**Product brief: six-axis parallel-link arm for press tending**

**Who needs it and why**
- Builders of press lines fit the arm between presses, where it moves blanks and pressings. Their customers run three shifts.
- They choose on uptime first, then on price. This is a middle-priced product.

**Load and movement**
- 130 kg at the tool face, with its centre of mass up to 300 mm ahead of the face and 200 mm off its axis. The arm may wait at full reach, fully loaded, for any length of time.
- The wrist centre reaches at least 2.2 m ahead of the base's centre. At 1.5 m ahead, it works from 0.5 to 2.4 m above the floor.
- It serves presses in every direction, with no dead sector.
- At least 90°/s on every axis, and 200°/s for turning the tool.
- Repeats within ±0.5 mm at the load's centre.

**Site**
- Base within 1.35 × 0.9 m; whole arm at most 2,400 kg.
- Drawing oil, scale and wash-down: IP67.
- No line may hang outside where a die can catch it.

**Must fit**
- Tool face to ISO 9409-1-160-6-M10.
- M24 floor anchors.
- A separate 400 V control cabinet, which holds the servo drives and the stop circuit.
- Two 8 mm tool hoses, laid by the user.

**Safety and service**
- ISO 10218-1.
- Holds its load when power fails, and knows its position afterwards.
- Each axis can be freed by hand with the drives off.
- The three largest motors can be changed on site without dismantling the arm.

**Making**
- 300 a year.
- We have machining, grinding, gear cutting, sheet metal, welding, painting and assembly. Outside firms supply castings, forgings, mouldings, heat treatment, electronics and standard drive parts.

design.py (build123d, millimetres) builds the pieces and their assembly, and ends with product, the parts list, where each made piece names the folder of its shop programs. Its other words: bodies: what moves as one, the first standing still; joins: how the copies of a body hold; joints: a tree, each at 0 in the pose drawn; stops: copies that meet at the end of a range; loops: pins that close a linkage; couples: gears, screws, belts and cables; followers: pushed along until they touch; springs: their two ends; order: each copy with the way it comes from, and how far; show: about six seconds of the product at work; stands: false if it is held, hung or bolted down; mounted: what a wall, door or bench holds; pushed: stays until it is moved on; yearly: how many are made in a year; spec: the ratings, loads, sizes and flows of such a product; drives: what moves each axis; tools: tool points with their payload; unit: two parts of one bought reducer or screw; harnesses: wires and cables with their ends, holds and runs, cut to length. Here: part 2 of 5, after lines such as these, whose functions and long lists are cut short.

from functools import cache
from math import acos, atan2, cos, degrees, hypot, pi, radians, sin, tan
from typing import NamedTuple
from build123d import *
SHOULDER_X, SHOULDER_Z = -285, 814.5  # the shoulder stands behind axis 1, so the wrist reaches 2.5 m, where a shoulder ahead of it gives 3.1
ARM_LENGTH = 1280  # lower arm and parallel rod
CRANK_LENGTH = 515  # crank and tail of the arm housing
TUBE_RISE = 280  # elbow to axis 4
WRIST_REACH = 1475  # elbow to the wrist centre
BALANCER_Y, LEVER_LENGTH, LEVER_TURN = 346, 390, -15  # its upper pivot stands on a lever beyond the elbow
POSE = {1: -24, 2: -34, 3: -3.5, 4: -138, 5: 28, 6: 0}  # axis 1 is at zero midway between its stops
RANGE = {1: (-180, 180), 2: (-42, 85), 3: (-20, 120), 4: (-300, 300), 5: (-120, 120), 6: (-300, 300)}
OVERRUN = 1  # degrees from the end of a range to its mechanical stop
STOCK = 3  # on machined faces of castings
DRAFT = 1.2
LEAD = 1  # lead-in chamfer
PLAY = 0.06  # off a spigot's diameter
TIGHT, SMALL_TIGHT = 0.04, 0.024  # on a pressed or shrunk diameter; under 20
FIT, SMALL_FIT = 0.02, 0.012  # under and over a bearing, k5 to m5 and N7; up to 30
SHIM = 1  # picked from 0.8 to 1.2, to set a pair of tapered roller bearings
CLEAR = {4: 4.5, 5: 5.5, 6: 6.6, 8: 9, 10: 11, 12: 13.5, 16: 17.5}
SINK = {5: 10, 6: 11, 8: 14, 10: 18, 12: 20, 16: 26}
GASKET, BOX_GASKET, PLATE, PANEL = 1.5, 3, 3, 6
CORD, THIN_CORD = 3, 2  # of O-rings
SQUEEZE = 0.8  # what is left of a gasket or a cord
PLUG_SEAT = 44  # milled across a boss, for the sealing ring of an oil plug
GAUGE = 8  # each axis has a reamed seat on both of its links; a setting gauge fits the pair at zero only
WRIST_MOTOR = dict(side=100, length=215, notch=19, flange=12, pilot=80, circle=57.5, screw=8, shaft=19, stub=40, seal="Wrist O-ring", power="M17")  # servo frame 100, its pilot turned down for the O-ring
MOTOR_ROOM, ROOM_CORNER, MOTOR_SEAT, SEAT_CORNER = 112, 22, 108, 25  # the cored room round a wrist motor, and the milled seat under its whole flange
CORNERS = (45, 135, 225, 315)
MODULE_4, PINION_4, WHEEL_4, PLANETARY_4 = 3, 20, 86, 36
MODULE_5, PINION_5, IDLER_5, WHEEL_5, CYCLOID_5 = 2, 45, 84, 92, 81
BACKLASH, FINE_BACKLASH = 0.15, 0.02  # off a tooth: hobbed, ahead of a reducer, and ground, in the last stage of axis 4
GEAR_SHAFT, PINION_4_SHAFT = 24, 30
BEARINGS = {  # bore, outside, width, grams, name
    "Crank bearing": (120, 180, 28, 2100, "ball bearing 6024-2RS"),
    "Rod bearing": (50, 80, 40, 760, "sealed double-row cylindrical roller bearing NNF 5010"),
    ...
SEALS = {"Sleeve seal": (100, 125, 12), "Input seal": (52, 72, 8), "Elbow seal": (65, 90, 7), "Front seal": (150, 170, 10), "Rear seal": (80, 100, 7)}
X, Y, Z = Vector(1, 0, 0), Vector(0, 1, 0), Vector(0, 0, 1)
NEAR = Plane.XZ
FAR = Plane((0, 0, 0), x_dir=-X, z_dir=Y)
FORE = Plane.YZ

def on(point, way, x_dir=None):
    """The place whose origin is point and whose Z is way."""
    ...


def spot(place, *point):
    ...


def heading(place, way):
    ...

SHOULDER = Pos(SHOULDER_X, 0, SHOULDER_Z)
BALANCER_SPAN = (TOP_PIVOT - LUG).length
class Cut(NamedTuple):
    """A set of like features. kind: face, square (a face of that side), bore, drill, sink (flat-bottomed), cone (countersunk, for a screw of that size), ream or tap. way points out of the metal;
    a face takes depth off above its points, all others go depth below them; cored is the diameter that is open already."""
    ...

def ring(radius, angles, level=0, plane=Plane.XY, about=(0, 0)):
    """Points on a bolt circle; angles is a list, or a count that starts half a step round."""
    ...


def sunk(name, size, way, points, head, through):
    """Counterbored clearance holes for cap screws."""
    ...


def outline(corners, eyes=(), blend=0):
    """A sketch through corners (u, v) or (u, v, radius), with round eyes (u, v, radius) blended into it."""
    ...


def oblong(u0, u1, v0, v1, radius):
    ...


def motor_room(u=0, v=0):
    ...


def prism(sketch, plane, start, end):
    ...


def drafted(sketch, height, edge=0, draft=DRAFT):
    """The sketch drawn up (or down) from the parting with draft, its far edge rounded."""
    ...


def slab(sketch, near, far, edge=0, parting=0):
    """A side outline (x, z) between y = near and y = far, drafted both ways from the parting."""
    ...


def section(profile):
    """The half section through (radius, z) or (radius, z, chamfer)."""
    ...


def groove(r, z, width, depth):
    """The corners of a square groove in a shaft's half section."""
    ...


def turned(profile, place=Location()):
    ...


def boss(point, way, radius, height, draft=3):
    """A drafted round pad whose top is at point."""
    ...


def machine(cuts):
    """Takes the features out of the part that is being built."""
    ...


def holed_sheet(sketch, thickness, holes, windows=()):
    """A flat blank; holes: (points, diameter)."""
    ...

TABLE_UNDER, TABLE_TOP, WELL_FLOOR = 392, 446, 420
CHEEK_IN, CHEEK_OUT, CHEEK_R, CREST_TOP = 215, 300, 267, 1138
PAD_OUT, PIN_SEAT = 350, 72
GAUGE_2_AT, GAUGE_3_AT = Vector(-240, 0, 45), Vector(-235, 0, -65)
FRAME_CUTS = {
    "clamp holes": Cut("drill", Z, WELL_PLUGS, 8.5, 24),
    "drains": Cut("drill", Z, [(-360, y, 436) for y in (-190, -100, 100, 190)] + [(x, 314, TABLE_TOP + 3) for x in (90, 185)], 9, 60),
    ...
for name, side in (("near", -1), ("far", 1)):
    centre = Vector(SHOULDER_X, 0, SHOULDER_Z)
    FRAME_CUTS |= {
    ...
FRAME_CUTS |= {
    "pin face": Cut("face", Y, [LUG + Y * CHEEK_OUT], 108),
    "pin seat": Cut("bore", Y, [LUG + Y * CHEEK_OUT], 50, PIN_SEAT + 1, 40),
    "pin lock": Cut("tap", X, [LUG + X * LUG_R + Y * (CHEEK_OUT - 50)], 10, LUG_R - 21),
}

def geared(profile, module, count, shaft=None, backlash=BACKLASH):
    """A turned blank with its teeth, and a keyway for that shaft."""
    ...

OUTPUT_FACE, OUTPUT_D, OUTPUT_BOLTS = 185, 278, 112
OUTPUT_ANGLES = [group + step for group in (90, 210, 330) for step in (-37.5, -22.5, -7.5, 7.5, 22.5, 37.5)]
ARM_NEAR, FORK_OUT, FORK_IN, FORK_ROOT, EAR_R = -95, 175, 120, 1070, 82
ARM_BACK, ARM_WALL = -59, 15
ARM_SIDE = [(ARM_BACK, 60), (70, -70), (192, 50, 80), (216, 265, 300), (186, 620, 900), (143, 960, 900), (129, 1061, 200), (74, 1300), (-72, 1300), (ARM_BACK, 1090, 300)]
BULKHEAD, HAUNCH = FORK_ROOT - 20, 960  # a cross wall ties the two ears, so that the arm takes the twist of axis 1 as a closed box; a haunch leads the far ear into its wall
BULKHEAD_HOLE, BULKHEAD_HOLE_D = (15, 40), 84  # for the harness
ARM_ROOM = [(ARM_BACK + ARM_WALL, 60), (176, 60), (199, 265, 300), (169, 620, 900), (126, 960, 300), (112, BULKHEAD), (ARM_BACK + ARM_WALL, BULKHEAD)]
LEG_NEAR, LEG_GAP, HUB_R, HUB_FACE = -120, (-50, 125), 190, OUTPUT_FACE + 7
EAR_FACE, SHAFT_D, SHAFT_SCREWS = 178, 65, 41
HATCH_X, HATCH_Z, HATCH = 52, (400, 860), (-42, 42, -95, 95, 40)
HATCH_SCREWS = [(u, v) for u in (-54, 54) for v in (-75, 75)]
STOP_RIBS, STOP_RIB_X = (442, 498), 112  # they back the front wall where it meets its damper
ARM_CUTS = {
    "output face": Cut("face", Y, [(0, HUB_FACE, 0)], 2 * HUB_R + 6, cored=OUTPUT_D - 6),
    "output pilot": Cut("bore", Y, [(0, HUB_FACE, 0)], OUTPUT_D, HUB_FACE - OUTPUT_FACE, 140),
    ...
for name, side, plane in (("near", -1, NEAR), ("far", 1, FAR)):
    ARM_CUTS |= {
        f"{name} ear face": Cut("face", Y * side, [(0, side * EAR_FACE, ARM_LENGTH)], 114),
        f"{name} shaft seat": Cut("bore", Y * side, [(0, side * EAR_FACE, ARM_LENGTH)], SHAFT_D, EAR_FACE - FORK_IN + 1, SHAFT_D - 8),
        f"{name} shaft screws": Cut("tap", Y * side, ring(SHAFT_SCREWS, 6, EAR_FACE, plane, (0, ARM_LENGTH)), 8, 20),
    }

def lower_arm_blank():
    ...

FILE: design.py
def lower_arm_rooms():
    """The hollow of the arm, the hole in its bulkhead, the gaps between its legs and its ears, and two hatches."""
    with BuildPart() as part:
        add(prism(outline(ARM_ROOM), NEAR, ARM_WALL - FORK_OUT, -ARM_NEAR - ARM_WALL))
        fillet([e for e in part.edges() if e.center().Z > ARM_ROOM[0][1] + 1], 10)
        add(prism(outline([(FORK_OUT - ARM_WALL, HAUNCH), (FORK_OUT, HAUNCH), (FORK_OUT, BULKHEAD), (FORK_IN, BULKHEAD)]), FORE, -300, 300), mode=Mode.SUBTRACT)
        r = BULKHEAD_HOLE_D / 2
        add(turned([(0, BULKHEAD), (r + 5, BULKHEAD), (r, BULKHEAD + 5), (r, FORK_ROOT - 5), (r + 5, FORK_ROOT), (0, FORK_ROOT)], Pos(*BULKHEAD_HOLE)))
        add(prism(outline([(LEG_GAP[1], 0), (200, 0), (200, 290), (LEG_GAP[1], 200)]), FORE, -300, 300), mode=Mode.SUBTRACT)
        add([prism(oblong(STOP_RIB_X, 230, z - ARM_WALL / 2, z + ARM_WALL / 2, 6), NEAR, -FORK_OUT, -ARM_NEAR) for z in STOP_RIBS], mode=Mode.SUBTRACT)
        add(prism(outline([(LEG_GAP[0], -130), (LEG_GAP[1], -130), (LEG_GAP[1], 135, 30), (LEG_GAP[0], 135, 30)]), FORE, -124, 240))
        add(prism(outline([(-FORK_IN, FORK_ROOT, 20), (FORK_IN, FORK_ROOT, 20), (FORK_IN, 1400), (-FORK_IN, 1400)]), FORE, -140, 160))
        add(turned([(0, -150), (82, -150), (82, 0), (70, 0), (70, OUTPUT_FACE + STOCK), (OUTPUT_D / 2 - STOCK, OUTPUT_FACE + STOCK), (OUTPUT_D / 2 - STOCK, 220), (0, 220)], FAR.location))
        add(turned([(0, -205), (SHAFT_D / 2 - 4, -205), (SHAFT_D / 2 - 4, 205), (0, 205)], Pos(0, 0, ARM_LENGTH) * FAR.location))
        with Locations([(HATCH_X, 0, z) for z in HATCH_Z]):
            add(prism(oblong(*HATCH), FAR, 140, 205))
    return part.part


def make_lower_arm():
    with BuildPart() as part:
        add(lower_arm_blank())
        add(lower_arm_rooms(), mode=Mode.SUBTRACT)
        machine(ARM_CUTS)
    return part.part


def make_arm_hatch():
    return holed_sheet(oblong(-65, 65, -110, 110, 30), PLATE, [(HATCH_SCREWS, CLEAR[6])])


# ---------------------------------------------------------------- crank and parallel rod
ROD_HALF, ROD_DEPTH, ROD_EYE = 28, 94, 62
ROD_BANDS = (191, 286, 377, 465, 549, 752, 1029)
JAW, PIN_D, PIN_ENDS = 34, 50, (-53, 75)  # half the gap of a rod fork, and its pin
JAW_PLAY = 0.1  # between each washer and its jaw
PIN_LOCK, PIN_GROOVE = 56, 2  # a set screw stands in the pin's groove
ROD_SEAT, ROD_BEARING_HALF = BEARINGS["Rod bearing"][1], BEARINGS["Rod bearing"][2] / 2
PIN_R = (PIN_D + FIT) / 2
CRANK_SIDE = [(-CRANK_LENGTH, 45), (-395, 22), (-281, -2), (-100, -10), (0, -150), (-130, -218, 80), (-242, -186, 200), (-401, -113), (-CRANK_LENGTH - 10, -60)]
CRANK_HORN = [(14, 150), (14, 310, 6), (-44, 310, 20), (-140, 110, 10)]
CRANK_PARTING = -128
CRANK_PLAN = [(220, -189), (-281, -189), (-395, -75), (-620, -75), (-620, 75), (-365, 75, 40), (-225, -85, 120), (-130, CRANK_PARTING), (220, CRANK_PARTING)]  # the rod pulls 160 beside the hub, so the neck is a deep box
CRANK_CORE_HOLES = [(-370, -10), (-292, -96)]


def fork_cuts(face, way, lock):
    """A rod fork: two thrust faces, a pin seat that is blind on the near side, and the pin's set screw."""
    x = -CRANK_LENGTH
    return {
        "pin hole": Cut("drill", Y, [(x, face, 0)], PIN_D - 0.5, face - PIN_ENDS[0] + 2),
        "pin seat": Cut("ream", Y, [(x, PIN_ENDS[1], 0)], PIN_D, PIN_ENDS[1] - PIN_ENDS[0] + 1),
        "near thrust face": Cut("sink", Y, [(x, 4 - JAW, 0)], 80, 4),
        "far thrust face": Cut("sink", -Y, [(x, JAW - 4, 0)], 80, 4),
        "set screw": Cut("tap", way, [Vector(x, PIN_LOCK, 0) + way * lock], 10, lock - PIN_D / 2 + 4),
    }


def fork_slot(corners, root=0):
    """The cored gap of a rod fork, with a raised thrust pad on each side; root is the radius at the foot of its jaws."""
    with BuildPart() as part:
        add(prism(outline(corners), NEAR, -JAW - 4, JAW + 4))
        if root:
            fillet(part.edges().filter_by(Axis.Y, reverse=True), root)
        add(prism(Pos(-CRANK_LENGTH, 0) * Face(Wire.make_circle(ROD_EYE + 8)), NEAR, -JAW - 4, JAW + 4))
        add([boss((-CRANK_LENGTH, side * (JAW - STOCK), 0), Y * -side, 37, 10) for side in (-1, 1)], mode=Mode.SUBTRACT)
    return part.part


CRANK_CUTS = {
    "output face": Cut("face", -Y, [(0, -HUB_FACE, 0)], 330, cored=OUTPUT_D - 6),
    "output pilot": Cut("bore", -Y, [(0, -HUB_FACE, 0)], OUTPUT_D, HUB_FACE - OUTPUT_FACE, 160),
    "output bolts": Cut("tap", -Y, ring(OUTPUT_BOLTS, OUTPUT_ANGLES, OUTPUT_FACE, NEAR), 16, 36),
    "tooling holes": Cut("drill", -Y, ring(178, (0, 110, 230), 189, NEAR), 9, 88),
    "gauge seat": Cut("ream", -Y, [GAUGE_3_AT - Y * 189], GAUGE, 16),
    **fork_cuts(PIN_ENDS[1], -X, 66),
}
JOURNAL_D, JOURNAL_END, JOURNAL_SHOULDER = 120 + FIT, LEG_NEAR + 28, 70


def crank_blank(stock=STOCK):
    journal = JOURNAL_D / 2 + stock
    with BuildPart() as part:
        add(slab(outline(CRANK_SIDE, [(0, 0, HUB_R + 2), (-CRANK_LENGTH, 0, 67)], 30), -200, 100, parting=CRANK_PARTING))
        add(prism(outline(CRANK_PLAN), Plane.XY, -300, 300), mode=Mode.INTERSECT)
        add([shod(CRANK_HORN, CRANK_PARTING), heel(3, CRANK_PARTING)])
        add(boss((0, -HUB_FACE - STOCK, 0), -Y, 160, 10))
        add(turned([(0, -130), (JOURNAL_SHOULDER, -130), (JOURNAL_SHOULDER, LEG_NEAR + stock), (journal, LEG_NEAR + stock), (journal, JOURNAL_END, LEAD), (0, JOURNAL_END)], FAR.location))
    return part.part


def crank_rooms():
    """The hollow of the cranked arm, a closed box with two core holes in its floor, the fork's gap and the hub's bore."""
    with BuildPart() as part:
        add(prism(outline([(-430, -68, 4), (-392, -90, 60), (-196, -170, 20), (-196, -33, 20), (-325, -24, 60)]), NEAR, -100, 200))
        add(prism(outline([(-271, -164, 20), (-385, -50, 20), (-420, -50, 10), (-420, 50, 10), (-378, 50, 20), (-240, -108, 60), (-200, -127, 14), (-200, -164, 14)]), Plane.XY, -200, 50), mode=Mode.INTERSECT)
        add([boss((x, y, -70), Z, 22, 130, 0) for x, y in CRANK_CORE_HOLES])
        add(fork_slot([(-620, -100), (-CRANK_LENGTH, -70), (-270, 24), (-270, 120), (-620, 120)], 6))
        add(turned([(0, 60), (38, 60), (38, 150), (80, 165), (80, OUTPUT_FACE + STOCK), (OUTPUT_D / 2 - STOCK, OUTPUT_FACE + STOCK), (OUTPUT_D / 2 - STOCK, 215), (0, 215)], NEAR.location))
    return part.part


def make_crank():
    with BuildPart() as part:
        add(crank_blank(0))
        add(crank_rooms(), mode=Mode.SUBTRACT)
        machine(CRANK_CUTS)
    return part.part


ROD_EYES = [Vector(0, 0, 0), Vector(0, 0, ARM_LENGTH)]
ROD_CUTS = {
    "tooling holes": Cut("drill", Y, [(0, ROD_HALF, z) for z in (70, ARM_LENGTH - 70)], 6, 2 * ROD_HALF + 1),
    "near faces": Cut("face", -Y, [p - Y * (ROD_HALF + 2) for p in ROD_EYES], 112, cored=66),
    "far faces": Cut("face", Y, [p + Y * (ROD_HALF + 2) for p in ROD_EYES], 112, cored=66),
    "bearing seats": Cut("bore", Y, [p + Y * (ROD_HALF + 2) for p in ROD_EYES], ROD_SEAT - FIT, ROD_HALF + 2 + ROD_BEARING_HALF, 66),
    "washer bores": Cut("bore", -Y, [p - Y * (ROD_HALF + 2) for p in ROD_EYES], ROD_SEAT - 8, ROD_HALF + 3 - ROD_BEARING_HALF, 66),
}


def rod_blank():
    half = ROD_DEPTH / 2
    with BuildPart() as part:
        add(slab(outline([(-half, 0), (half, 0), (half, ARM_LENGTH), (-half, ARM_LENGTH)], [(0, p.Z, ROD_EYE) for p in ROD_EYES], 120), -ROD_HALF, ROD_HALF, 5))
        with BuildSketch(FORE):
            with Locations([(side * (ROD_HALF + 35), z) for side in (-1, 1) for z in ROD_BANDS]):
                Circle(40)
        extrude(amount=ROD_DEPTH, both=True, mode=Mode.SUBTRACT)
        add([boss(p + Y * side * (ROD_HALF + 2 + STOCK), Y * side, 53, 8) for p in ROD_EYES for side in (-1, 1)])
    return part.part


def make_parallel_rod():
    with BuildPart() as part:
        add(rod_blank())
        machine(ROD_CUTS)
    return part.part


ROD_PIN_CUTS = {"puller thread": Cut("tap", Z, [(0, 0, PIN_ENDS[1])], 12, 20)}


def make_rod_pin():
    with BuildPart() as part:
        revolve(section([(0, PIN_ENDS[0]), (PIN_R, PIN_ENDS[0], 2), *groove(PIN_R, PIN_LOCK, 11, PIN_GROOVE), (PIN_R, PIN_ENDS[1], LEAD), (0, PIN_ENDS[1])]), Axis.Z)
        machine(ROD_PIN_CUTS)
    return part.part


def pivot_washer(outside):
    """It spaces the bearing's inner ring from the fork, and its rim shields the bearing."""
    nose, back = ROD_BEARING_HALF, JAW - JAW_PLAY
    with BuildPart() as part:
        revolve(section([(25.2, nose, 0.5), (31, nose, 0.5), (31, nose + 2), (outside / 2, nose + 2), (outside / 2, back, LEAD), (25.2, back, LEAD)]), Axis.Z)
    return part.part


def make_thrust_washer():
    return pivot_washer(ROD_SEAT - 10)


def make_cover_washer():
    return pivot_washer(ROD_SEAT - 2)


# ---------------------------------------------------------------- end stops of axes 2 and 3, between the cheeks
# A damper takes 2.3 kJ at 200 kN, pressed in by a third. They act on levers of 260 to 470, so a drive's peak torque presses one with 81 kN at most.
DAMPER_D, DAMPER_HIGH, DAMPER_EDGE, DAMPER_STUD = 100, 80, 7, (16, 20)
SHOE, SHOE_THICK, HEEL_FACE, HEEL_LEVER = (103, 189), 32, -35, 303  # heels and horn lie between these distances from the middle of the arm
HEEL = [(40, -160, 6), (HEEL_FACE, -215, 50), (HEEL_FACE, -356, 6), (-98, -343, 20), (-185, -60, 10)]  # as it hangs under the shoulder when its link is at the rear stop
STOP_Y, BLOCK_FACE = sum(SHOE) / 2, SHOULDER_X + HEEL_FACE + DAMPER_HIGH


def stop_angle(axis, end):
    return RANGE[axis][end] + (OVERRUN if end else -OVERRUN)


def shod(corners, parting):
    """A heel or horn, as thick as its hub; a shoe widens its face, which runs through its second corner, to the damper's size."""
    inner, outer = (y * parting / abs(parting) for y in SHOE)
    face, side = corners[1][0], outline(corners)
    return slab(side, parting, outer, 4, parting) + slab(side & oblong(face - SHOE_THICK, face + 100, -400, 400, 1), inner, parting, parting=parting)


def heel(axis, parting):
    return Rot(0, -stop_angle(axis, 0), 0) * shod(HEEL, parting)


def damper_seat(axis, start, finish, along, y, parting):
    """The foot of the damper that meets a link's side, between two of its corners, at the end of its way forward; the link lies on the left of that line."""
    a, b = (Vector(corner[0], y, corner[1]) for corner in (start, finish))
    run = (b - a).normalized()
    inward, draft = run.cross(Y), max(0, abs(y - parting) - DAMPER_D / 2 + DAMPER_EDGE) * tan(radians(DRAFT))
    return SHOULDER * Rot(0, stop_angle(axis, 1), 0) * on(a + run * along + inward * (draft - DAMPER_HIGH), inward, run)


DAMPERS = {
    (2, 0): on((BLOCK_FACE, STOP_Y, SHOULDER_Z - HEEL_LEVER), -X),
    (2, 1): damper_seat(2, *ARM_SIDE[3:5], 205, 116, 0),
    (3, 0): on((BLOCK_FACE, -STOP_Y, SHOULDER_Z - HEEL_LEVER), -X),
    (3, 1): damper_seat(3, *CRANK_HORN[:2], 112, -STOP_Y, CRANK_PARTING),
}
PEDESTAL = Pos(DAMPERS[2, 1].position.X, DAMPERS[2, 1].position.Y)
FRAME_CUTS |= {f"damper {k}": Cut("tap", heading(seat, Z), [seat.position], DAMPER_STUD[0], DAMPER_STUD[1] + 4) for k, seat in enumerate(DAMPERS.values(), 1)}


def stop_blocks():
    """Two blocks and a pedestal stand on the table's rim, and lead the dampers' thrust into the skirt."""
    half, foot, top = DAMPER_D / 2 + 3, WELL_FLOOR - 20, SHOULDER_Z - HEEL_LEVER + DAMPER_D / 2 + 6
    inner, outer = (spot(DAMPERS[3, 1], side * (half + 3), 0, 0) for side in (-1, 1))
    back, toe = [(BLOCK_FACE, foot), (BLOCK_FACE, top, 4)], [(-88, WELL_FLOOR + 4), (-88, foot)]
    far = [*back, (BLOCK_FACE + 50, top, 20), *toe]
    near = [*back, (inner.X, inner.Z, 4), (outer.X, outer.Z, 4), (-122, 486, 30), *toe]
    with BuildPart() as pedestal:
        add(turned([(0, foot), (half + 2, foot), (half, 620), (0, 620)], PEDESTAL))
        split(bisect_by=Plane(DAMPERS[2, 1]), keep=Keep.BOTTOM)
    return [pedestal.part, *[prism(outline(side), NEAR, y - half, y + half) for side, y in ((far, -STOP_Y), (near, STOP_Y))]]


def stop_block_rooms():
    """They are cored from the gear room."""
    far, near = [(-198, 396), (-198, 500, 8), (-186, 500, 3), (-156, 450, 20), (-156, 396)], [(-198, 396), (-198, 556, 16), (-156, 556, 16), (-156, 396)]
    return [turned([(0, 396), (26, 396), (24, 524, 10), (0, 524)], PEDESTAL), *[prism(outline(side), NEAR, y - 20, y + 20) for side, y in ((far, -STOP_Y), (near, STOP_Y))]]


# ---------------------------------------------------------------- elbow shafts; z runs outward
ELBOW_BEARING, SHAFT_FLANGE, SHAFT_TOP = 75, EAR_FACE + SHIM, EAR_FACE + SHIM + 12
SHAFT_CUTS = sunk("flange screws", 8, Z, ring(SHAFT_SCREWS, 6, SHAFT_TOP), 8.5, 13)
SHAFT_STEM = [(0, ELBOW_BEARING), (PIN_R, ELBOW_BEARING, LEAD), (PIN_R, ELBOW_BEARING + 32), ((SHAFT_D - PLAY) / 2, ELBOW_BEARING + 32, LEAD), ((SHAFT_D - PLAY) / 2, SHAFT_FLANGE), (51, SHAFT_FLANGE)]
CAP_THREAD = {"cap thread": Cut("tap", Z, [(0, 0, SHAFT_TOP)], 16, 24)}
LEVER_FACE, LEVER_THICK = 197, 25
LEVER_TOP = LEVER_FACE + LEVER_THICK
LEVER_EYE = ring(LEVER_LENGTH, [90 + LEVER_TURN])[0]


def lever_screws(top, depth):
    return {"flange screws": Cut("drill", Z, ring(SHAFT_SCREWS, 6, top), CLEAR[8], depth), "dowel": Cut("ream", Z, ring(SHAFT_SCREWS, [0], top), 8, depth)}


BALANCER_SHAFT_CUTS = lever_screws(LEVER_FACE, LEVER_FACE - SHAFT_FLANGE + 2)
LEVER_CUTS = {
    **lever_screws(LEVER_TOP, LEVER_THICK + 2),
    "tooling holes": Cut("drill", Z, [LEVER_EYE * share + Z * LEVER_TOP for share in (0.3, 0.8)], CLEAR[8], LEVER_THICK + 1),
    "seats": Cut("bore", Z, [Z * LEVER_TOP, LEVER_EYE + Z * LEVER_TOP], PIN_D, LEVER_THICK + 0.5, 44),
}


def make_elbow_shaft():
    with BuildPart() as part:
        revolve(section([*SHAFT_STEM, (51, SHAFT_TOP, 0.5), (0, SHAFT_TOP)]), Axis.Z)
        machine(SHAFT_CUTS | CAP_THREAD)
    return part.part


def make_balancer_shaft():
    pilot = (PIN_D - PLAY) / 2
    with BuildPart() as part:
        revolve(section([*SHAFT_STEM, (51, LEVER_FACE, 0.5), (pilot, LEVER_FACE), (pilot, LEVER_FACE + 12, LEAD), (0, LEVER_FACE + 12)]), Axis.Z)
        machine(BALANCER_SHAFT_CUTS)
    return part.part


def lever_blank():
    with BuildSketch() as sketch:
        SlotCenterPoint(LEVER_EYE / 2, LEVER_EYE, 106)
    return Pos(0, 0, LEVER_FACE) * holed_sheet(sketch.sketch, LEVER_THICK, [([(0, 0), LEVER_EYE], LEVER_CUTS["seats"].cored)])


def make_balancer_lever():
    with BuildPart() as part:
        add(lever_blank())
        machine(LEVER_CUTS)
    return part.part


def shim(outside, bore, screws):
    with BuildPart() as part:
        with BuildSketch():
            Circle(outside / 2)
            Circle(bore / 2, mode=Mode.SUBTRACT)
            with Locations(*screws):
                Circle(CLEAR[8] / 2, mode=Mode.SUBTRACT)
        extrude(amount=SHIM)
    return part.part


def make_elbow_shim():
    return shim(102, SHAFT_D + 1, ring(SHAFT_SCREWS, 6) + ring(SHAFT_SCREWS, [0]))


def make_elbow_cap():
    with BuildPart() as part:
        revolve(section([(0, -20), (8, -20, 1.5), (8, -5), (6.4, -5), (6.4, 0), (51, 0), (51, 3, LEAD), (38, 3), (38, 9, LEAD), (29, 9), (29, 22, 2), (0, 22)]), Axis.Z)
    return part.part


# ---------------------------------------------------------------- balancer
# It pulls between two like eyes on its centre line, each on a self-aligning bearing.
ROD_EYE_TOP, PIVOT_HALF = 102, BEARINGS["Pivot bearing"][2] / 2
CAN_D, CAN_WALL, CAN_ENDS = 206, 4, (-1082, -ROD_EYE_TOP - 8)  # from the upper pivot; the can runs on past the elbow, for the piston's stroke of 610
SPRING_SEAT, CAP_UNDER, CAN_FOOT, WIPER = CAN_ENDS[0] + 12, CAN_ENDS[1] - 16, CAN_ENDS[0] - 12, 7
PULL_D, PULL_BORE, PULL_ENDS, PISTON_UNDER, PISTON_TOP = 75, 60, (112, 1100), 1094, 1112  # from the lower pivot
GUIDE_D, GUIDE_WALL, GUIDE_ENDS = 50, 4, (SPRING_SEAT, CAP_UNDER)
SPRINGS = {  # they are greased; the can guides the outer one, and that the inner one, which stays well clear of the rod
    "outer": dict(wire=12.5, outer=192, active_coils=15, hand="right"),
    "inner": dict(wire=9.5, outer=160, active_coils=20, hand="left"),
}
SPRING_FREE, SPRING_FITTED = 990, PISTON_UNDER - BALANCER_SPAN - SPRING_SEAT
CAN_SPIGOT = CAN_D / 2 - CAN_WALL - 0.3
CAP_WAYS = ring(1, 6)
CAN_CUTS = {f"cap screw {k + 1}": Cut("drill", way, [way * CAN_D / 2 + Z * (CAP_UNDER + 8)], CLEAR[6], CAN_WALL + 1) for k, way in enumerate(CAP_WAYS)}
CAN_CAP_CUTS = {f"cap screw {k + 1}": Cut("tap", way, [way * CAN_SPIGOT + Z * (CAP_UNDER + 8)], 6, 15) for k, way in enumerate(CAP_WAYS)}
JACK_CUTS = {"jacking holes": Cut("tap", Z, ring(80, (0, 180), -ROD_EYE_TOP), 12, 28)}  # two long screws, clear of eye and pin, hold the piston while the balancer is fitted; breathers then take their place
GUIDE_CUTS = {"vent": Cut("drill", X, [(GUIDE_D / 2, 0, CAP_UNDER - 26)], 10, GUIDE_D + 1)}
PIN_CUTS = {"outer screw": Cut("tap", Z, [(0, 0, BALANCER_Y + PIVOT_HALF)], 10, 24)}
ROD_EYE_CUTS = {
    "bearing seat": Cut("bore", Y, [(0, 20, 0)], 90 - FIT, 20 + PIVOT_HALF, 78),
    "shank face": Cut("face", Z, [(0, 0, ROD_EYE_TOP)], 80),
    "shank thread": Cut("tap", Z, [(0, 0, ROD_EYE_TOP)], 24, 38),
}


def tube_length(d, wall, ends):
    with BuildPart() as part:
        with BuildSketch(Plane.XY.offset(ends[0])):
            Circle(d / 2)
            Circle(d / 2 - wall, mode=Mode.SUBTRACT)
        extrude(amount=ends[1] - ends[0])
    return part.part


def make_balancer_tube():
    with BuildPart() as part:
        add(tube_length(CAN_D, CAN_WALL, CAN_ENDS))
        machine(CAN_CUTS)
    return part.part


def make_balancer_end_wall():
    with BuildPart() as part:
        revolve(section([(42.5, CAN_FOOT, LEAD), (CAN_D / 2, CAN_FOOT, 3), (CAN_D / 2, CAN_ENDS[0]), (CAN_SPIGOT, CAN_ENDS[0]), (CAN_SPIGOT, SPRING_SEAT, LEAD), (42.5, SPRING_SEAT, 0.5)]), Axis.Z)
    return part.part


def eye_stud(face, way):
    """The half section of the M24 stud for a rod eye."""
    return [(0, face + way * 33), (12, face + way * 33, 2), (12, face + way * 7), (9.5, face + way * 7), (9.5, face)]


def balancer_cap_blank():
    top, spigot = -ROD_EYE_TOP, GUIDE_D / 2 - GUIDE_WALL - 0.2
    return [(0, CAP_UNDER - 12), (spigot, CAP_UNDER - 12, LEAD), (spigot, CAP_UNDER), (CAN_SPIGOT, CAP_UNDER, LEAD), (CAN_SPIGOT, CAN_ENDS[1]), (CAN_D / 2, CAN_ENDS[1]), (CAN_D / 2, top, 3), *eye_stud(top, 1)[::-1]]


def make_balancer_cap():
    with BuildPart() as part:
        revolve(section(balancer_cap_blank()), Axis.Z)
        machine(CAN_CAP_CUTS | JACK_CUTS)
    return part.part


def make_guide_tube():
    with BuildPart() as part:
        add(tube_length(GUIDE_D, GUIDE_WALL, GUIDE_ENDS))
        machine(GUIDE_CUTS)
    return part.part


def make_pull_rod():
    return tube_length(PULL_D, (PULL_D - PULL_BORE) / 2, PULL_ENDS)


def make_piston():
    socket = PULL_D / 2 + 0.15
    with BuildPart() as part:
        revolve(section([(socket, PISTON_UNDER, 0.5), (97, PISTON_UNDER, 0.5), (97, PISTON_TOP, 2), (32, PISTON_TOP, LEAD), (32, PULL_ENDS[1]), (socket, PULL_ENDS[1])]), Axis.Z)
    return part.part


def make_rod_plug():
    spigot, foot = PULL_BORE / 2 - 0.2, ROD_EYE_TOP
    with BuildPart() as part:
        revolve(section([*eye_stud(foot, -1), (PULL_D / 2, foot), (PULL_D / 2, PULL_ENDS[0]), (spigot, PULL_ENDS[0]), (spigot, foot + 30, LEAD), (0, foot + 30)]), Axis.Z)
    return part.part


def bush(bore, outside, start, end):
    with BuildPart() as part:
        revolve(section([(bore / 2, start, 0.5), (outside / 2, start, LEAD), (outside / 2, end, LEAD), (bore / 2, end, 0.5)]), Axis.Z)
    return part.part


def make_guide_ring():
    return bush(PULL_D + 0.4, 85 + 2 * TIGHT, CAN_FOOT + WIPER, SPRING_SEAT)


def make_piston_bush():
    return bush(GUIDE_D + 0.4, 64 + 2 * TIGHT, PULL_ENDS[1], PISTON_TOP)


def make_guide_bush():
    return bush(GUIDE_D + 0.1, PULL_BORE - 0.4, GUIDE_ENDS[0], GUIDE_ENDS[0] + 36)


def rod_eye_blank():
    with BuildPart() as part:
        add(slab(outline([(-30, 0), (30, 0), (30, 80), (-30, 80)], [(0, 0, ROD_EYE)]), -20, 20))
        revolve(section([(0, 49), (20, 49), (PULL_D / 2, 70), (PULL_D / 2, ROD_EYE_TOP + STOCK), (0, ROD_EYE_TOP + STOCK)]), Axis.Z)
    return part.part


def make_rod_eye():
    with BuildPart() as part:
        add(rod_eye_blank())
        Cylinder(39, 100, rotation=(90, 0, 0), mode=Mode.SUBTRACT)
        machine(ROD_EYE_CUTS)
    return part.part


def pivot_pin(shank, start, shoulder):
    """Its collar keeps the eye from leaving the bearing inward, as the eye's own shoulder does outward."""
    seat, end = BALANCER_Y - PIVOT_HALF, BALANCER_Y + PIVOT_HALF
    with BuildPart() as part:
        revolve(section([(0, start), (shank / 2, start, LEAD), (shank / 2, shoulder), (41.5, shoulder, LEAD), (41.5, seat - 9, 0.5), (29, seat - 9), (29, seat, 0.5), (PIN_R, seat), (PIN_R, end, LEAD), (0, end)]), Axis.Z)
        machine(PIN_CUTS)
    return part.part


def make_balancer_pin():
    return pivot_pin(PIN_D + TIGHT, CHEEK_OUT - PIN_SEAT, CHEEK_OUT)


def make_lever_pin():
    return pivot_pin(PIN_D - PLAY, LEVER_FACE + 6, LEVER_TOP)


END_WASHER = 5


def make_end_washer():
    with BuildPart() as part:
        with BuildSketch():
            Circle(31)
            Circle(CLEAR[10] / 2, mode=Mode.SUBTRACT)
        extrude(amount=END_WASHER)
    return part.part


# ---------------------------------------------------------------- arm housing; x runs along axis 4, from the elbow
HOUSING_HALF, HOUSING_FRONT, BARREL_FACE, CASE_FACE, CASE_R = 114, 92, 102, -320, 178
HOUSING_SIDE = [(HOUSING_FRONT + 4, 196, 12), (-290, 196, 12), (-290, 79, 12), (-375, 80, 100), (-CRANK_LENGTH - 5, 58), (-CRANK_LENGTH + 5, -62), (-238, 8, 80), (-126, 12, 60), (-56, -48),
                (40, -50), (HOUSING_FRONT + 4, 40, 60)]
BARREL = Pos(0, 0, TUBE_RISE) * FORE.location
GEARS_4, GEAR_FLOOR, PLANETARY_FACE, PLANETARY_LENGTH = (-314, -278), -274, -248, 110
PINION_4_ANGLE = 254
PINION_4_AT = ring(MODULE_4 * (PINION_4 + WHEEL_4) / 2, [PINION_4_ANGLE], 0, FORE, (0, TUBE_RISE))[0]
NOSE_D = 68  # the gearbox's seat is ground in one holding with the tube's, so the centres hold within 0.01 and the mesh needs no setting

CABLE_WAY, CABLE_WAY_D = (66, 122), 42
CASE_POCKETS, VENT = [(-126, 140), (126, 140)], ring(131, [50], -243, FORE, (0, TUBE_RISE))
FRONT_BEARING, RING_SCREWS = 60, 107
GAUGE_4_ANGLE, TAIL_CREASE = 48, 5
GEAR_LID, COVER_BACK, CASE_SCREW_R = 10, -379, 157
DOWEL_ANGLES, REAR_COVER_ANGLES = (0, 180), (25, 90, 155, 222, 318)
GEAR_LID_SCREWS = [(p.X, p.Y) for p in ring(CASE_SCREW_R, (60, 120, 190, 350), about=(0, TUBE_RISE))] + [(-94, 104), (8, 104), (108, 110)]
GEAR_ROOM_R, PINION_ROOM_R = 140, 38
MOTOR_ROOM_FLOOR = 58  # low enough for the axis 4 motor to slide out under the seal ring
END_CAP, ELBOW_GAP = (80, 8), 68  # it closes an elbow bearing on its inner side, and goes in from the gap between the two bosses
FRONT_SCREWS = [(y, z) for y in (-107, 107) for z in (82, 160)]
DRESS_HOLES = [(-194, 154), (-158, 154), (44, 163), (76, 173)]
ELBOW_CLAMP = Vector(0, 98, 92)
CASE_PLUG = Vector(-296, 184, TUBE_RISE + 30)
HOUSING_CUTS = {
    "barrel face": Cut("face", X, [(BARREL_FACE, 0, TUBE_RISE)], 256, cored=160),
    "front seat": Cut("bore", X, [(BARREL_FACE, 0, TUBE_RISE)], 180 - FIT, BARREL_FACE - FRONT_BEARING, 166),
    "ring screws": Cut("tap", X, ring(RING_SCREWS, (30, 90, 150, 210, 330), BARREL_FACE, FORE, (0, TUBE_RISE)), 6, 14),
    "front screws": Cut("tap", X, [(HOUSING_FRONT, y, z) for y, z in FRONT_SCREWS], 6, 12),
    "reducer face": Cut("square", X, [PINION_4_AT + X * PLANETARY_FACE], MOTOR_SEAT, STOCK + 0.5, 62),
    "motor screws": Cut("tap", X, [PINION_4_AT + p for p in ring(WRIST_MOTOR["circle"], CORNERS, PLANETARY_FACE, FORE)], 8, 29),
    "rear seat": Cut("bore", -X, [(GEAR_FLOOR, 0, TUBE_RISE)], 165 - FIT, 29, 150),
    "reducer pilot": Cut("bore", -X, [PINION_4_AT + X * GEAR_FLOOR], NOSE_D, 30, 62),
    "lid screws": Cut("tap", -X, [(CASE_FACE, y, z) for y, z in GEAR_LID_SCREWS], 6, 14),
    "cover screws": Cut("tap", -X, ring(CASE_SCREW_R, REAR_COVER_ANGLES, CASE_FACE, FORE, (0, TUBE_RISE)), 6, 14),
    "dowels": Cut("ream", -X, ring(CASE_SCREW_R, DOWEL_ANGLES, CASE_FACE, FORE, (0, TUBE_RISE)), 8, 14),
    "drains": Cut("drill", X, [(-220, *p) for p in CASE_POCKETS] + VENT, 8.5, 42),
    "vent": Cut("tap", X, VENT, 12, 24),
    "plug seat": Cut("face", Y, [CASE_PLUG], PLUG_SEAT),
    "oil plug": Cut("tap", Y, [CASE_PLUG], 20, 52),
    "clamp": Cut("tap", Y, [ELBOW_CLAMP + Y * 16], 8, 19),
    "gauge seat": Cut("ream", ring(1, [GAUGE_4_ANGLE], 0, FORE)[0], ring(124, [GAUGE_4_ANGLE], 78, FORE, (0, TUBE_RISE)), GAUGE, 16),
    "lug holes": Cut("drill", -Y, [(x, -20, 414) for x in (-201, -8)], 12, 41),
    "dress holes": Cut("tap", -Y, [(x, -HOUSING_HALF, z) for x, z in DRESS_HOLES], 8, 10),
    "pin recess": Cut("sink", Y, [(-CRANK_LENGTH, HOUSING_HALF, 0)], 56, HOUSING_HALF - PIN_ENDS[1]),
    **fork_cuts(HOUSING_HALF, -X, 64),
}
for name, side in (("near", -1), ("far", 1)):
    HOUSING_CUTS[f"{name} elbow seat"] = Cut("bore", Y * side, [(0, side * HOUSING_HALF, 0)], 90 - FIT, HOUSING_HALF - ELBOW_BEARING, 74)
    HOUSING_CUTS[f"{name} cap seat"] = Cut("bore", Y * side, [(0, side * ELBOW_BEARING, 0)], *END_CAP, 74)
    HOUSING_CUTS[f"{name} cross holes"] = Cut("drill", Y * side, [(x, side * HOUSING_HALF, z) for x, z in DRESS_HOLES[:3]], 6.8, 18)


def case_section(inset=0):
    """The gear case seen along axis 4."""
    half, foot = 166 - inset, 83 + inset
    return outline([(-half, 260), (-half, 122 + inset / 2, 30), (-122 + inset / 2, foot, 30), (122 - inset / 2, foot, 30), (half, 122 + inset / 2, 30), (half, 260)], [(0, TUBE_RISE, CASE_R - inset)])


@cache
def arm_housing_blank():
    back = CASE_FACE - STOCK
    with BuildPart() as case:
        add(turned([(0, back), (CASE_R + 20, back), (CASE_R + 20, -284), (112, -236), (0, -236)], BARREL))
        add(prism(outline([(back, 70), (-290, 70), (-226, 138, 10), (-224, 207, 10), (-246, 230, 10), (back, 230)]), NEAR, -200, 200))
        add(prism(case_section(), FORE, back, 0), mode=Mode.INTERSECT)
    with BuildPart() as part:
        add(slab(outline(HOUSING_SIDE, [(0, 0, 76), (-CRANK_LENGTH, 0, 63)], 30), -HOUSING_HALF, HOUSING_HALF, 4))
        split(bisect_by=FORE.offset(HOUSING_FRONT), keep=Keep.BOTTOM)
        for side in (-1, 1):  # the tail is bevelled below its crease
            add(prism(outline([(side * (HOUSING_HALF + 1), TAIL_CREASE + 5), (side * (HOUSING_HALF - 15), -70), (side * (HOUSING_HALF + 1), -70)]), FORE, -600, -200), mode=Mode.SUBTRACT)
        add(turned([(0, -300), (114, -300), (119, -20), (124, BARREL_FACE + STOCK), (0, BARREL_FACE + STOCK)], BARREL))
        add(case.part)
        add(slab(oblong(CASE_FACE + 1, -240, 380, 465, 5), -40, 40, 4))
        add([slab(oblong(x - 17, x + 17, 380, 427, 5), -20, 20, 2) for x in (-201, -8)] + [slab(oblong(-8, BARREL_FACE - 2, 380, 412, 4), -16, 16, 3)])
        add(boss(CASE_PLUG + Y * STOCK, Y, 19, 25 + STOCK))
    return part.part


def arm_housing_rooms():
    """The bore for the tube, the gear room, the motor room and the cable ways."""
    with BuildPart() as part:
        add(prism(oblong(PINION_4_AT.Y - MOTOR_ROOM / 2, 98, MOTOR_ROOM_FLOOR, 170, 4), FORE, PLANETARY_FACE + STOCK, 130))
        add(prism(motor_room(PINION_4_AT.Y, PINION_4_AT.Z), FORE, PLANETARY_FACE + STOCK, 130))
        add(prism(outline([(-235, 70), (-225, 36, 10), (-90, 34, 10), (-130, -20), (-130, -110), (130, -110), (130, 20), (72, 44, 10), (66, 70)]), NEAR, -ELBOW_GAP, ELBOW_GAP))
        add(turned([(0, -360), (GEAR_ROOM_R, -360), (GEAR_ROOM_R, GEAR_FLOOR, 3), (75, GEAR_FLOOR), (75, -225), (83, -205), (83, 130), (0, 130)], BARREL))
        add(turned([(0, -360), (PINION_ROOM_R, -360), (PINION_ROOM_R, GEAR_FLOOR), (31, GEAR_FLOOR), (31, -200), (0, -200)], Pos(PINION_4_AT) * FORE.location))
        add(turned([(0, -360), (CABLE_WAY_D / 2, -360), (CABLE_WAY_D / 2, -200), (0, -200)], Pos(0, *CABLE_WAY) * FORE.location))
        core, mouth = END_CAP[0] / 2 - STOCK, END_CAP[0] / 2 + LEAD  # the flare leads the end cap in
        add([turned([(0, 0), (mouth, 0), (mouth, ELBOW_GAP), (core, ELBOW_GAP + mouth - core), (core, 145), (0, 145)], plane.location) for plane in (NEAR, FAR)])
        add([turned([(0, -360), (20, -360), (20, -258, 4), (0, -258)], Pos(0, *p) * FORE.location) for p in CASE_POCKETS])
        add(prism(outline([(-462, -32, 8), (-262, 20, 8), (-262, 46, 8), (-375, 60, 80), (-462, 48, 8)]), NEAR, -92, 92))
        add(turned([(0, -92), (20, -92, 4), (20, 140), (0, 140)], Pos(-CRANK_LENGTH, 0, 0) * FAR.location))
        add(fork_slot([(-620, -100), (-215, -100), (-215, 16), (-256, 16), (-256, 32), (-440, 32), (-CRANK_LENGTH, 60), (-620, 20)]))
    return part.part


def make_arm_housing():
    with BuildPart() as part:
        add(arm_housing_blank())
        add(arm_housing_rooms(), mode=Mode.SUBTRACT)
        add(prism(case_section(-1), FORE, CASE_FACE - STOCK - 1, CASE_FACE), mode=Mode.SUBTRACT)
        machine(HOUSING_CUTS)
    return part.part


def make_front_hatch():
    return holed_sheet(outline([(-115, MOTOR_ROOM_FLOOR - 5, 6), (115, MOTOR_ROOM_FLOOR - 5, 6), (115, 186, 6), (84, 186), (0, 110, 124), (-84, 186), (-115, 186, 6)]), PLATE, [(FRONT_SCREWS, CLEAR[6])])


LID_CLAMP = Vector(37, 191, CASE_FACE - GEAR_LID)
LID_DOWEL, LID_SLOT = ring(CASE_SCREW_R, DOWEL_ANGLES, CASE_FACE - GEAR_LID, about=(0, TUBE_RISE))
SLOT_SIZE = (10, 8)  # one dowel places the lid; the other only clocks it, in a slot that points at the first
GEAR_LID_CUTS = {
    "seal seat": Cut("bore", -Z, [(0, TUBE_RISE, CASE_FACE - GEAR_LID)], SEALS["Rear seal"][1], 7, 84),
    "dowel": Cut("ream", -Z, [LID_DOWEL], 8, GEAR_LID + 1),
    "clamp": Cut("tap", -Z, [LID_CLAMP], 8, GEAR_LID + 3),
    "drain plug": Cut("tap", -Z, [(PINION_4_AT.Y, PINION_4_AT.Z - 25, CASE_FACE - GEAR_LID)], 12, GEAR_LID + 4),
}
GEAR_LID_HOLES = [(GEAR_LID_SCREWS + ring(CASE_SCREW_R, REAR_COVER_ANGLES, about=(0, TUBE_RISE)), 7.5), ([CABLE_WAY], CABLE_WAY_D + 2)]


def gear_lid_blank():
    return holed_sheet(case_section(1), GEAR_LID, [*GEAR_LID_HOLES, ([(0, TUBE_RISE)], 84)])


def make_gear_lid_gasket():
    rooms = [([(0, TUBE_RISE)], 2 * GEAR_ROOM_R), ([(PINION_4_AT.Y, PINION_4_AT.Z)], 2 * PINION_ROOM_R)]
    return holed_sheet(case_section(1), GASKET, [*GEAR_LID_HOLES, *rooms, (ring(CASE_SCREW_R, DOWEL_ANGLES, about=(0, TUBE_RISE)), CLEAR[8])])


def make_gear_lid():
    with BuildPart() as part:
        with Locations((0, 0, CASE_FACE - GEAR_LID)):
            add(gear_lid_blank())
        with BuildSketch(Plane(LID_SLOT)):
            SlotOverall(*SLOT_SIZE)
        extrude(amount=GEAR_LID, mode=Mode.SUBTRACT)
        machine(GEAR_LID_CUTS)
    return part.part


REAR_COVER_DEPTH = CASE_FACE - GEAR_LID - COVER_BACK
REAR_BREATHER = Vector(-105, 146, -REAR_COVER_DEPTH)
REAR_COVER_CUTS = {
    **sunk("cover screws", 6, -Z, ring(CASE_SCREW_R, REAR_COVER_ANGLES, -REAR_COVER_DEPTH, about=(0, TUBE_RISE)), REAR_COVER_DEPTH - 19, REAR_COVER_DEPTH + 1),
    "breather": Cut("tap", -Z, [REAR_BREATHER], 12, 14),
}


def rear_cover_room():
    with BuildPart() as part:
        with Locations((0, 0, STOCK)):
            add(drafted(case_section(7), 2 - REAR_COVER_DEPTH, 17, 2))
        add([boss(p, Z, 12, 60, 2) for p in ring(CASE_SCREW_R + 3, REAR_COVER_ANGLES, STOCK + 1, about=(0, TUBE_RISE))], mode=Mode.SUBTRACT)
        add(boss(REAR_BREATHER + Z * 10, Z, 12, 8), mode=Mode.SUBTRACT)
    return part.part


def rear_cover_blank():
    with BuildPart() as part:
        with Locations((0, 0, STOCK)):
            add(drafted(case_section(1), -STOCK - REAR_COVER_DEPTH, 23, 2))
    return part.part


def make_rear_cover():
    with BuildPart() as part:
        add(rear_cover_blank())
        add(rear_cover_room(), mode=Mode.SUBTRACT)
        split(bisect_by=Plane.XY, keep=Keep.BOTTOM)
        machine(REAR_COVER_CUTS)
    return part.part


RING_TOP, RING_GROOVE = BARREL_FACE + 15, BARREL_FACE - 4.5
SEAL_RING_CUTS = sunk("ring screws", 6, Z, ring(RING_SCREWS, (30, 90, 150, 210, 330), RING_TOP), 7, 16)


def make_seal_ring():
    spigot, seat, foot = (180 - FIT - PLAY) / 2, SEALS["Front seal"][1] / 2, BARREL_FACE - 9
    with BuildPart() as part:
        revolve(section([(79, foot), (spigot, foot, 0.5), *groove(spigot, RING_GROOVE, 1.5 * CORD, SQUEEZE * CORD), (spigot, BARREL_FACE),
                         (120, BARREL_FACE), (120, RING_TOP, 3), (seat, RING_TOP, LEAD), (seat, RING_TOP - 11), (79, RING_TOP - 11)]), Axis.Z)
        machine(SEAL_RING_CUTS)
    return part.part


def pinion_4_blank():
    tip, bore = MODULE_4 * (PINION_4 / 2 + 1), (PINION_4_SHAFT - TIGHT) / 2
    return [(bore, GEARS_4[0] - 1, 0.5), (tip, GEARS_4[0] - 1), (tip, GEARS_4[1] + 1), (bore, GEARS_4[1] + 1, 0.5)]


def make_axis_4_pinion():
    return geared(pinion_4_blank(), MODULE_4, PINION_4, PINION_4_SHAFT, FINE_BACKLASH)


TUBE_TAIL, WHEEL_SCREWS, WHEEL_ANGLES = -284, 51, range(18, 360, 18)  # the dowel takes the twentieth place
TAIL_BORE, TAIL_SPIGOT, TAIL_TIP = 34, 40, TUBE_TAIL - 10  # two radii and the spigot's end along the axis; an O-ring on the tube's spigot keeps the oil out of the cable way, whatever the shim
TAIL_GLAND, TAIL_GLAND_FLOOR = TAIL_SPIGOT + SQUEEZE * CORD, TUBE_TAIL - 1.5 * CORD
WHEEL_4_CUTS = {**sunk("wheel screws", 8, -Z, ring(WHEEL_SCREWS, WHEEL_ANGLES, GEARS_4[0]), 9, 31), "dowel": Cut("ream", -Z, ring(WHEEL_SCREWS, [0], GEARS_4[0]), 8, 31)}


def wheel_4_blank():
    tip, spout = MODULE_4 * (WHEEL_4 / 2 + 1), CASE_FACE - GEAR_LID - 1
    gland = [(TAIL_GLAND, TUBE_TAIL - SHIM, 0.5), (TAIL_GLAND, TAIL_GLAND_FLOOR), (TAIL_SPIGOT + 0.2, TAIL_GLAND_FLOOR), (TAIL_SPIGOT + 0.2, TAIL_TIP - 1), (TAIL_BORE, TAIL_TIP - 1)]
    return [(TAIL_BORE, spout, 2), (40, spout, LEAD), (40, GEARS_4[0]), (tip, GEARS_4[0]), (tip, GEARS_4[1]), (68, GEARS_4[1]), (68, GEAR_FLOOR), (60 + PLAY / 2, GEAR_FLOOR, 0.5), (60 + PLAY / 2, TUBE_TAIL - SHIM), *gland]


def make_wheel_shim():
    return shim(119, 85, ring(WHEEL_SCREWS, [0, *WHEEL_ANGLES]))


def make_axis_4_wheel():
    with BuildPart() as part:
        add(geared(wheel_4_blank(), MODULE_4, WHEEL_4, backlash=FINE_BACKLASH))
        machine(WHEEL_4_CUTS)
    return part.part


# ---------------------------------------------------------------- arm tube and extender; z runs along axis 4, from the elbow
TUBE_R, COLLAR_R, COLLAR, EXTENDER_END, WRIST_FOOT = 86, 116, (532, 565, 598), 976, 1000
COLLAR_SCREWS, COLLAR_SPIGOT, TUBE_BORE = 101, 170, 144
GUARD_SEAT, GUARD_POSTS, TUBE_CLAMP = TUBE_R + 2, (300, 700, 840), 905
WINDOW_ENDS, WINDOWS = (457, 511), {18: (62, 45), -122: (24, 0)}  # turn, half width at the skin, and the flare of the sides
TUBE_WAIST, WAIST_ENDS = 114, (440, 530)  # the bore narrows, so that the wall is twice as thick round the windows
HOSE_WAY, HOSE_WAY_D = 102, 20  # it leads the cable guard's duct through the collars
GAUGE_4_WAY = ring(1, [GAUGE_4_ANGLE + 180])[0]
WHEEL_4_TURN = PINION_4_ANGLE + 180 / WHEEL_4  # a gap faces the pinion
WHEEL_4_CLOCK = WHEEL_4_TURN - POSE[4] - 180
TUBE_SKIN = [(75, RING_TOP + 3), (105, RING_TOP + 3), (105, 138), (100, 144), (88, 220), (TUBE_R + 1, COLLAR[0] - 6), (TUBE_R + 4, COLLAR[0]), (COLLAR_R, COLLAR[0], 3)]
REAR_SEAT, FRONT_SEAT = ((BEARINGS[name][0] + FIT) / 2 for name in ("Rear bearing", "Front bearing"))
TUBE_TAIL_END = [(TAIL_SPIGOT, TAIL_TIP, LEAD), (TAIL_SPIGOT, TUBE_TAIL), (REAR_SEAT, TUBE_TAIL, LEAD), (REAR_SEAT, FRONT_BEARING - 16), (FRONT_SEAT, FRONT_BEARING - 4), (FRONT_SEAT, FRONT_BEARING + 32), (75, FRONT_BEARING + 32, LEAD)]
WAIST = [(TUBE_BORE / 2, WAIST_ENDS[1] + 30), (TUBE_WAIST / 2, WAIST_ENDS[1]), (TUBE_WAIST / 2, WAIST_ENDS[0]), (TUBE_BORE / 2, WAIST_ENDS[0] - 60)]
TUBE_ROOM = [*WAIST, (TUBE_BORE / 2, 225), (42, 135), (42, TUBE_TAIL + 30), (TAIL_BORE, TUBE_TAIL + 8)]
TUBE_CUTS = {
    "wheel screws": Cut("tap", -Z, [spot(Rot(0, 0, WHEEL_4_CLOCK), p) for p in ring(WHEEL_SCREWS, WHEEL_ANGLES, TUBE_TAIL)], 8, 18),
    "dowel": Cut("ream", -Z, ring(WHEEL_SCREWS, [WHEEL_4_CLOCK], TUBE_TAIL), 8, 14),
    "collar screws": Cut("tap", Z, ring(COLLAR_SCREWS, 10, COLLAR[1]), 12, 23),
    "collar dowel": Cut("ream", Z, ring(COLLAR_SCREWS, [0], COLLAR[1]), 8, 14),
    "guard screw": Cut("tap", -X, [(-GUARD_SEAT, 0, GUARD_POSTS[0])], 6, 19),
    "hose way": Cut("drill", Z, [(-HOSE_WAY, 0, COLLAR[1])], HOSE_WAY_D, 34),
    "gauge pin": Cut("ream", GAUGE_4_WAY, [GAUGE_4_WAY * 105 + Z * 131], GAUGE, 14),
}
EXTENDER_SKIN = [(COLLAR_R, COLLAR[2], 3), (TUBE_R + 4, COLLAR[2]), (TUBE_R, COLLAR[2] + 26), (TUBE_R, EXTENDER_END - 8), (TUBE_R + 4, EXTENDER_END), (COLLAR_R, EXTENDER_END, 3)]
EXTENDER_CUTS = {
    "collar screws": Cut("drill", -Z, ring(COLLAR_SCREWS, 10, COLLAR[1]), CLEAR[12], 34),
    "collar counterbores": Cut("sink", Z, ring(COLLAR_SCREWS, 10, COLLAR[2]), SINK[12], 13),
    "wrist screws": Cut("drill", Z, ring(COLLAR_SCREWS, 10, WRIST_FOOT), CLEAR[12], 25),
    "wrist counterbores": Cut("sink", -Z, ring(COLLAR_SCREWS, 10, EXTENDER_END), SINK[12], 12),
    "collar dowel": Cut("ream", -Z, ring(COLLAR_SCREWS, [0], COLLAR[1]), 8, 12),
    "wrist dowel": Cut("ream", Z, ring(COLLAR_SCREWS, [0], WRIST_FOOT), 8, 14),
    "tooling holes": Cut("drill", Z, [p for z in (COLLAR[2], WRIST_FOOT) for p in ring(COLLAR_SCREWS, (108, 288), z)], 8, 34),
    "guard screws": Cut("tap", -X, [(-GUARD_SEAT, 0, z) for z in GUARD_POSTS[1:]], 6, 19),
    "collar hose way": Cut("drill", -Z, [(-HOSE_WAY, 0, COLLAR[1])], HOSE_WAY_D, 34),
    "wrist hose way": Cut("drill", Z, [(-HOSE_WAY, 0, WRIST_FOOT)], HOSE_WAY_D, 25),
    "clamp": Cut("tap", -X, [(-TUBE_R - 1, 0, TUBE_CLAMP)], 8, 26),
}


def spigot_end(face):
    r = COLLAR_SPIGOT / 2 - PLAY
    return [(COLLAR_R, face), (r, face), (r, face + 5, LEAD), (TUBE_BORE / 2, face + 5)]


def tube_window(half, flare):
    """Flared sides meet the skin squarely, so that the wall does not run out to a thin edge."""
    skin = ((TUBE_R + 1) ** 2 - half**2) ** 0.5
    with BuildPart() as part:
        for y in (20, 110):
            wide = half + (y - skin) * tan(radians(flare))
            with BuildSketch(NEAR.offset(-y)):
                add(oblong(-wide, wide, *WINDOW_ENDS, 8))
        loft(ruled=True)
    return part.part


def tube_windows():
    return [Rot(0, 0, turn) * tube_window(*sizes) for turn, sizes in WINDOWS.items()]


def tube_section():
    return [(TAIL_BORE, TAIL_TIP), *TUBE_TAIL_END, *TUBE_SKIN, *spigot_end(COLLAR[1]), *TUBE_ROOM]


def sync_mark():
    return boss((0, 98, 178), Y, 7, 10, 15)


def make_arm_tube():
    with BuildPart() as part:
        revolve(section(tube_section()), Axis.Z)
        add(sync_mark())
        add(tube_windows(), mode=Mode.SUBTRACT)
        machine(TUBE_CUTS)
    return part.part


def clamp_pad():
    return boss((-64, 0, TUBE_CLAMP), X, 12, 14, 15)


def extender_section():
    recess = [(TUBE_BORE / 2, COLLAR[1] + 6), (COLLAR_SPIGOT / 2, COLLAR[1] + 6), (COLLAR_SPIGOT / 2, COLLAR[1], LEAD), (COLLAR_R, COLLAR[1])]
    return [*recess, *EXTENDER_SKIN, *spigot_end(WRIST_FOOT)]


def make_arm_extender():
    with BuildPart() as part:
        revolve(section(extender_section()), Axis.Z)
        add(clamp_pad())
        machine(EXTENDER_CUTS)
    return part.part


GUARD_START, GUARD_HALF, GUARD_LOW, GUARD_HIGH = 165, 30, 103, 124
GUARD_CUTS = {
    **sunk("rear screw", 6, -X, [(-GUARD_LOW, 0, GUARD_POSTS[0])], GUARD_LOW - GUARD_SEAT - 6, GUARD_LOW - GUARD_SEAT + 3),
    **sunk("front screws", 6, -X, [(-GUARD_HIGH, 0, z) for z in GUARD_POSTS[1:]], GUARD_HIGH - GUARD_SEAT - 6, GUARD_HIGH - GUARD_SEAT + 3),
}


def guard_body(wall, foot, end):
    low, high = wall - GUARD_LOW, wall - GUARD_HIGH
    with BuildPart() as part:
        add(prism(outline([(foot, GUARD_START + wall), (low, GUARD_START + wall), (low, 470 + wall / 5, 60), (high, 520 + wall / 5, 60), (high, end), (foot, end)]), NEAR, wall - GUARD_HALF, GUARD_HALF - wall))
        fillet([e for e in part.edges() if e.center().X < -95 and abs((e @ 0).Z - (e @ 1).Z) > 0.01], 10 - wall)
    return part.part


def cable_guard_blank():
    """A duct along the tube for two tool hoses of 8, one on each side of its posts; the tool's owner lays them."""
    end = WRIST_FOOT - 2
    with BuildPart() as part:
        add(guard_body(0, -70, end))
        add(guard_body(5, -60, end + 1), mode=Mode.SUBTRACT)
        add(prism(oblong(7 - GUARD_LOW, -60, 215, 275, 4), NEAR, GUARD_HALF - 12, GUARD_HALF + 1), mode=Mode.SUBTRACT)  # entry
        clear = [(0, 140), (102, 140), (89.5, 222), (89.5, COLLAR[0] - 10), (COLLAR_R + 1, COLLAR[0] - 3), (COLLAR_R + 1, COLLAR[2] + 3), (TUBE_R + 1.5, COLLAR[2] + 30),
                 (TUBE_R + 1.5, EXTENDER_END - 12), (COLLAR_R + 1, EXTENDER_END - 3), (COLLAR_R + 1, end + 1), (0, end + 1)]
        revolve(section(clear), Axis.Z, mode=Mode.SUBTRACT)
        add([boss((2 - TUBE_R, 0, z), X, 9.5, top - TUBE_R) for z, top in zip(GUARD_POSTS, (GUARD_LOW, GUARD_HIGH, GUARD_HIGH))])
        saddle = TUBE_SKIN[4:6] + EXTENDER_SKIN[2:4]  # the posts' feet ride on the tube
        revolve(section([(0, saddle[0][1]), *saddle, (0, saddle[-1][1])]), Axis.Z, mode=Mode.SUBTRACT)
    return part.part


def make_cable_guard():
    with BuildPart() as part:
        add(cable_guard_blank())
        machine(GUARD_CUTS)
    return part.part


# ---------------------------------------------------------------- wrist; x along axis 4 and y along axis 5, from the wrist centre
WRIST_BACK, FORK_GAP, FORK_BACK, FORK_BLEND = WRIST_FOOT - WRIST_REACH, 120, -230, 40
WRIST_ROWS = [(-440, 115, 115, 0.55), (-405, 131, 118, 0.64), (-365, 143, 124, 0.76), (-320, 146, 124, 0.86), (-275, 146, 121, 0.92), (FORK_BACK, 146, 116, 0.95)]  # x, half width, half height, fullness
CABLE_FACE, GEAR_FACE, GEAR_POCKET, GEARS_5 = -150, 172, 146, (150, 168)
CABLE_CHEEK = [(-436, 40, 25), (-355, 93, 60), (-237, 98, 500), (-95, 96, 500), (55, 93, 110), (156, 0, 62)]
CABLE_CROWN = [(-342, 20, 20), (-315, 52, 30), (-230, 55, 500), (-100, 56, 500), (15, 55, 60), (72, 0, 38)]
CROWN_FACE = -185
IDLER_X = -MODULE_5 * (IDLER_5 + WHEEL_5) / 2
MOTOR_5_X, MOTOR_5_FACE = IDLER_X - MODULE_5 * (PINION_5 + IDLER_5) / 2, 128
GEAR_CHEEK = [(-372, 46, 40), (-290, 72, 60), (-240, 112, 40), (-30, 116)]
GEAR_CHEEK_R = 130
GAUGE_5_AT = Vector(-20, 143, GEAR_CHEEK_R + 2)
GEAR_COVER_SCREWS = [(x, side * z) for x, z in ((-353, 37), (-250, 84), (-92, 96), (20, 113), (104, 48)) for side in (-1, 1)]
CABLE_COVER_SCREWS = [(x, side * z) for x, z in ((-420, 32), (-165, 86), (108, 24)) for side in (-1, 1)]
REDUCER_5_SEAT, REDUCER_5_D, CASE_5_SCREWS, OUTPUT_5_FACE, OUTPUT_5_D, OUTPUT_5_BOLTS = 126, 160, 90, 74, 128, 48
CHEEK_FLOOR, CHEEK_POCKET, TRUNNION_SCREWS = -135, 76, 46
LOOP_R = 63  # the lead of axis 6 lies round the pocket's wall
WRIST_CLAMPS = [Vector(x, CHEEK_FLOOR, side * LOOP_R) for x, side in ((-165, -1), (-45, -1), (-45, 1))]
WRIST_PLUG = Vector(IDLER_X, 152, -117)
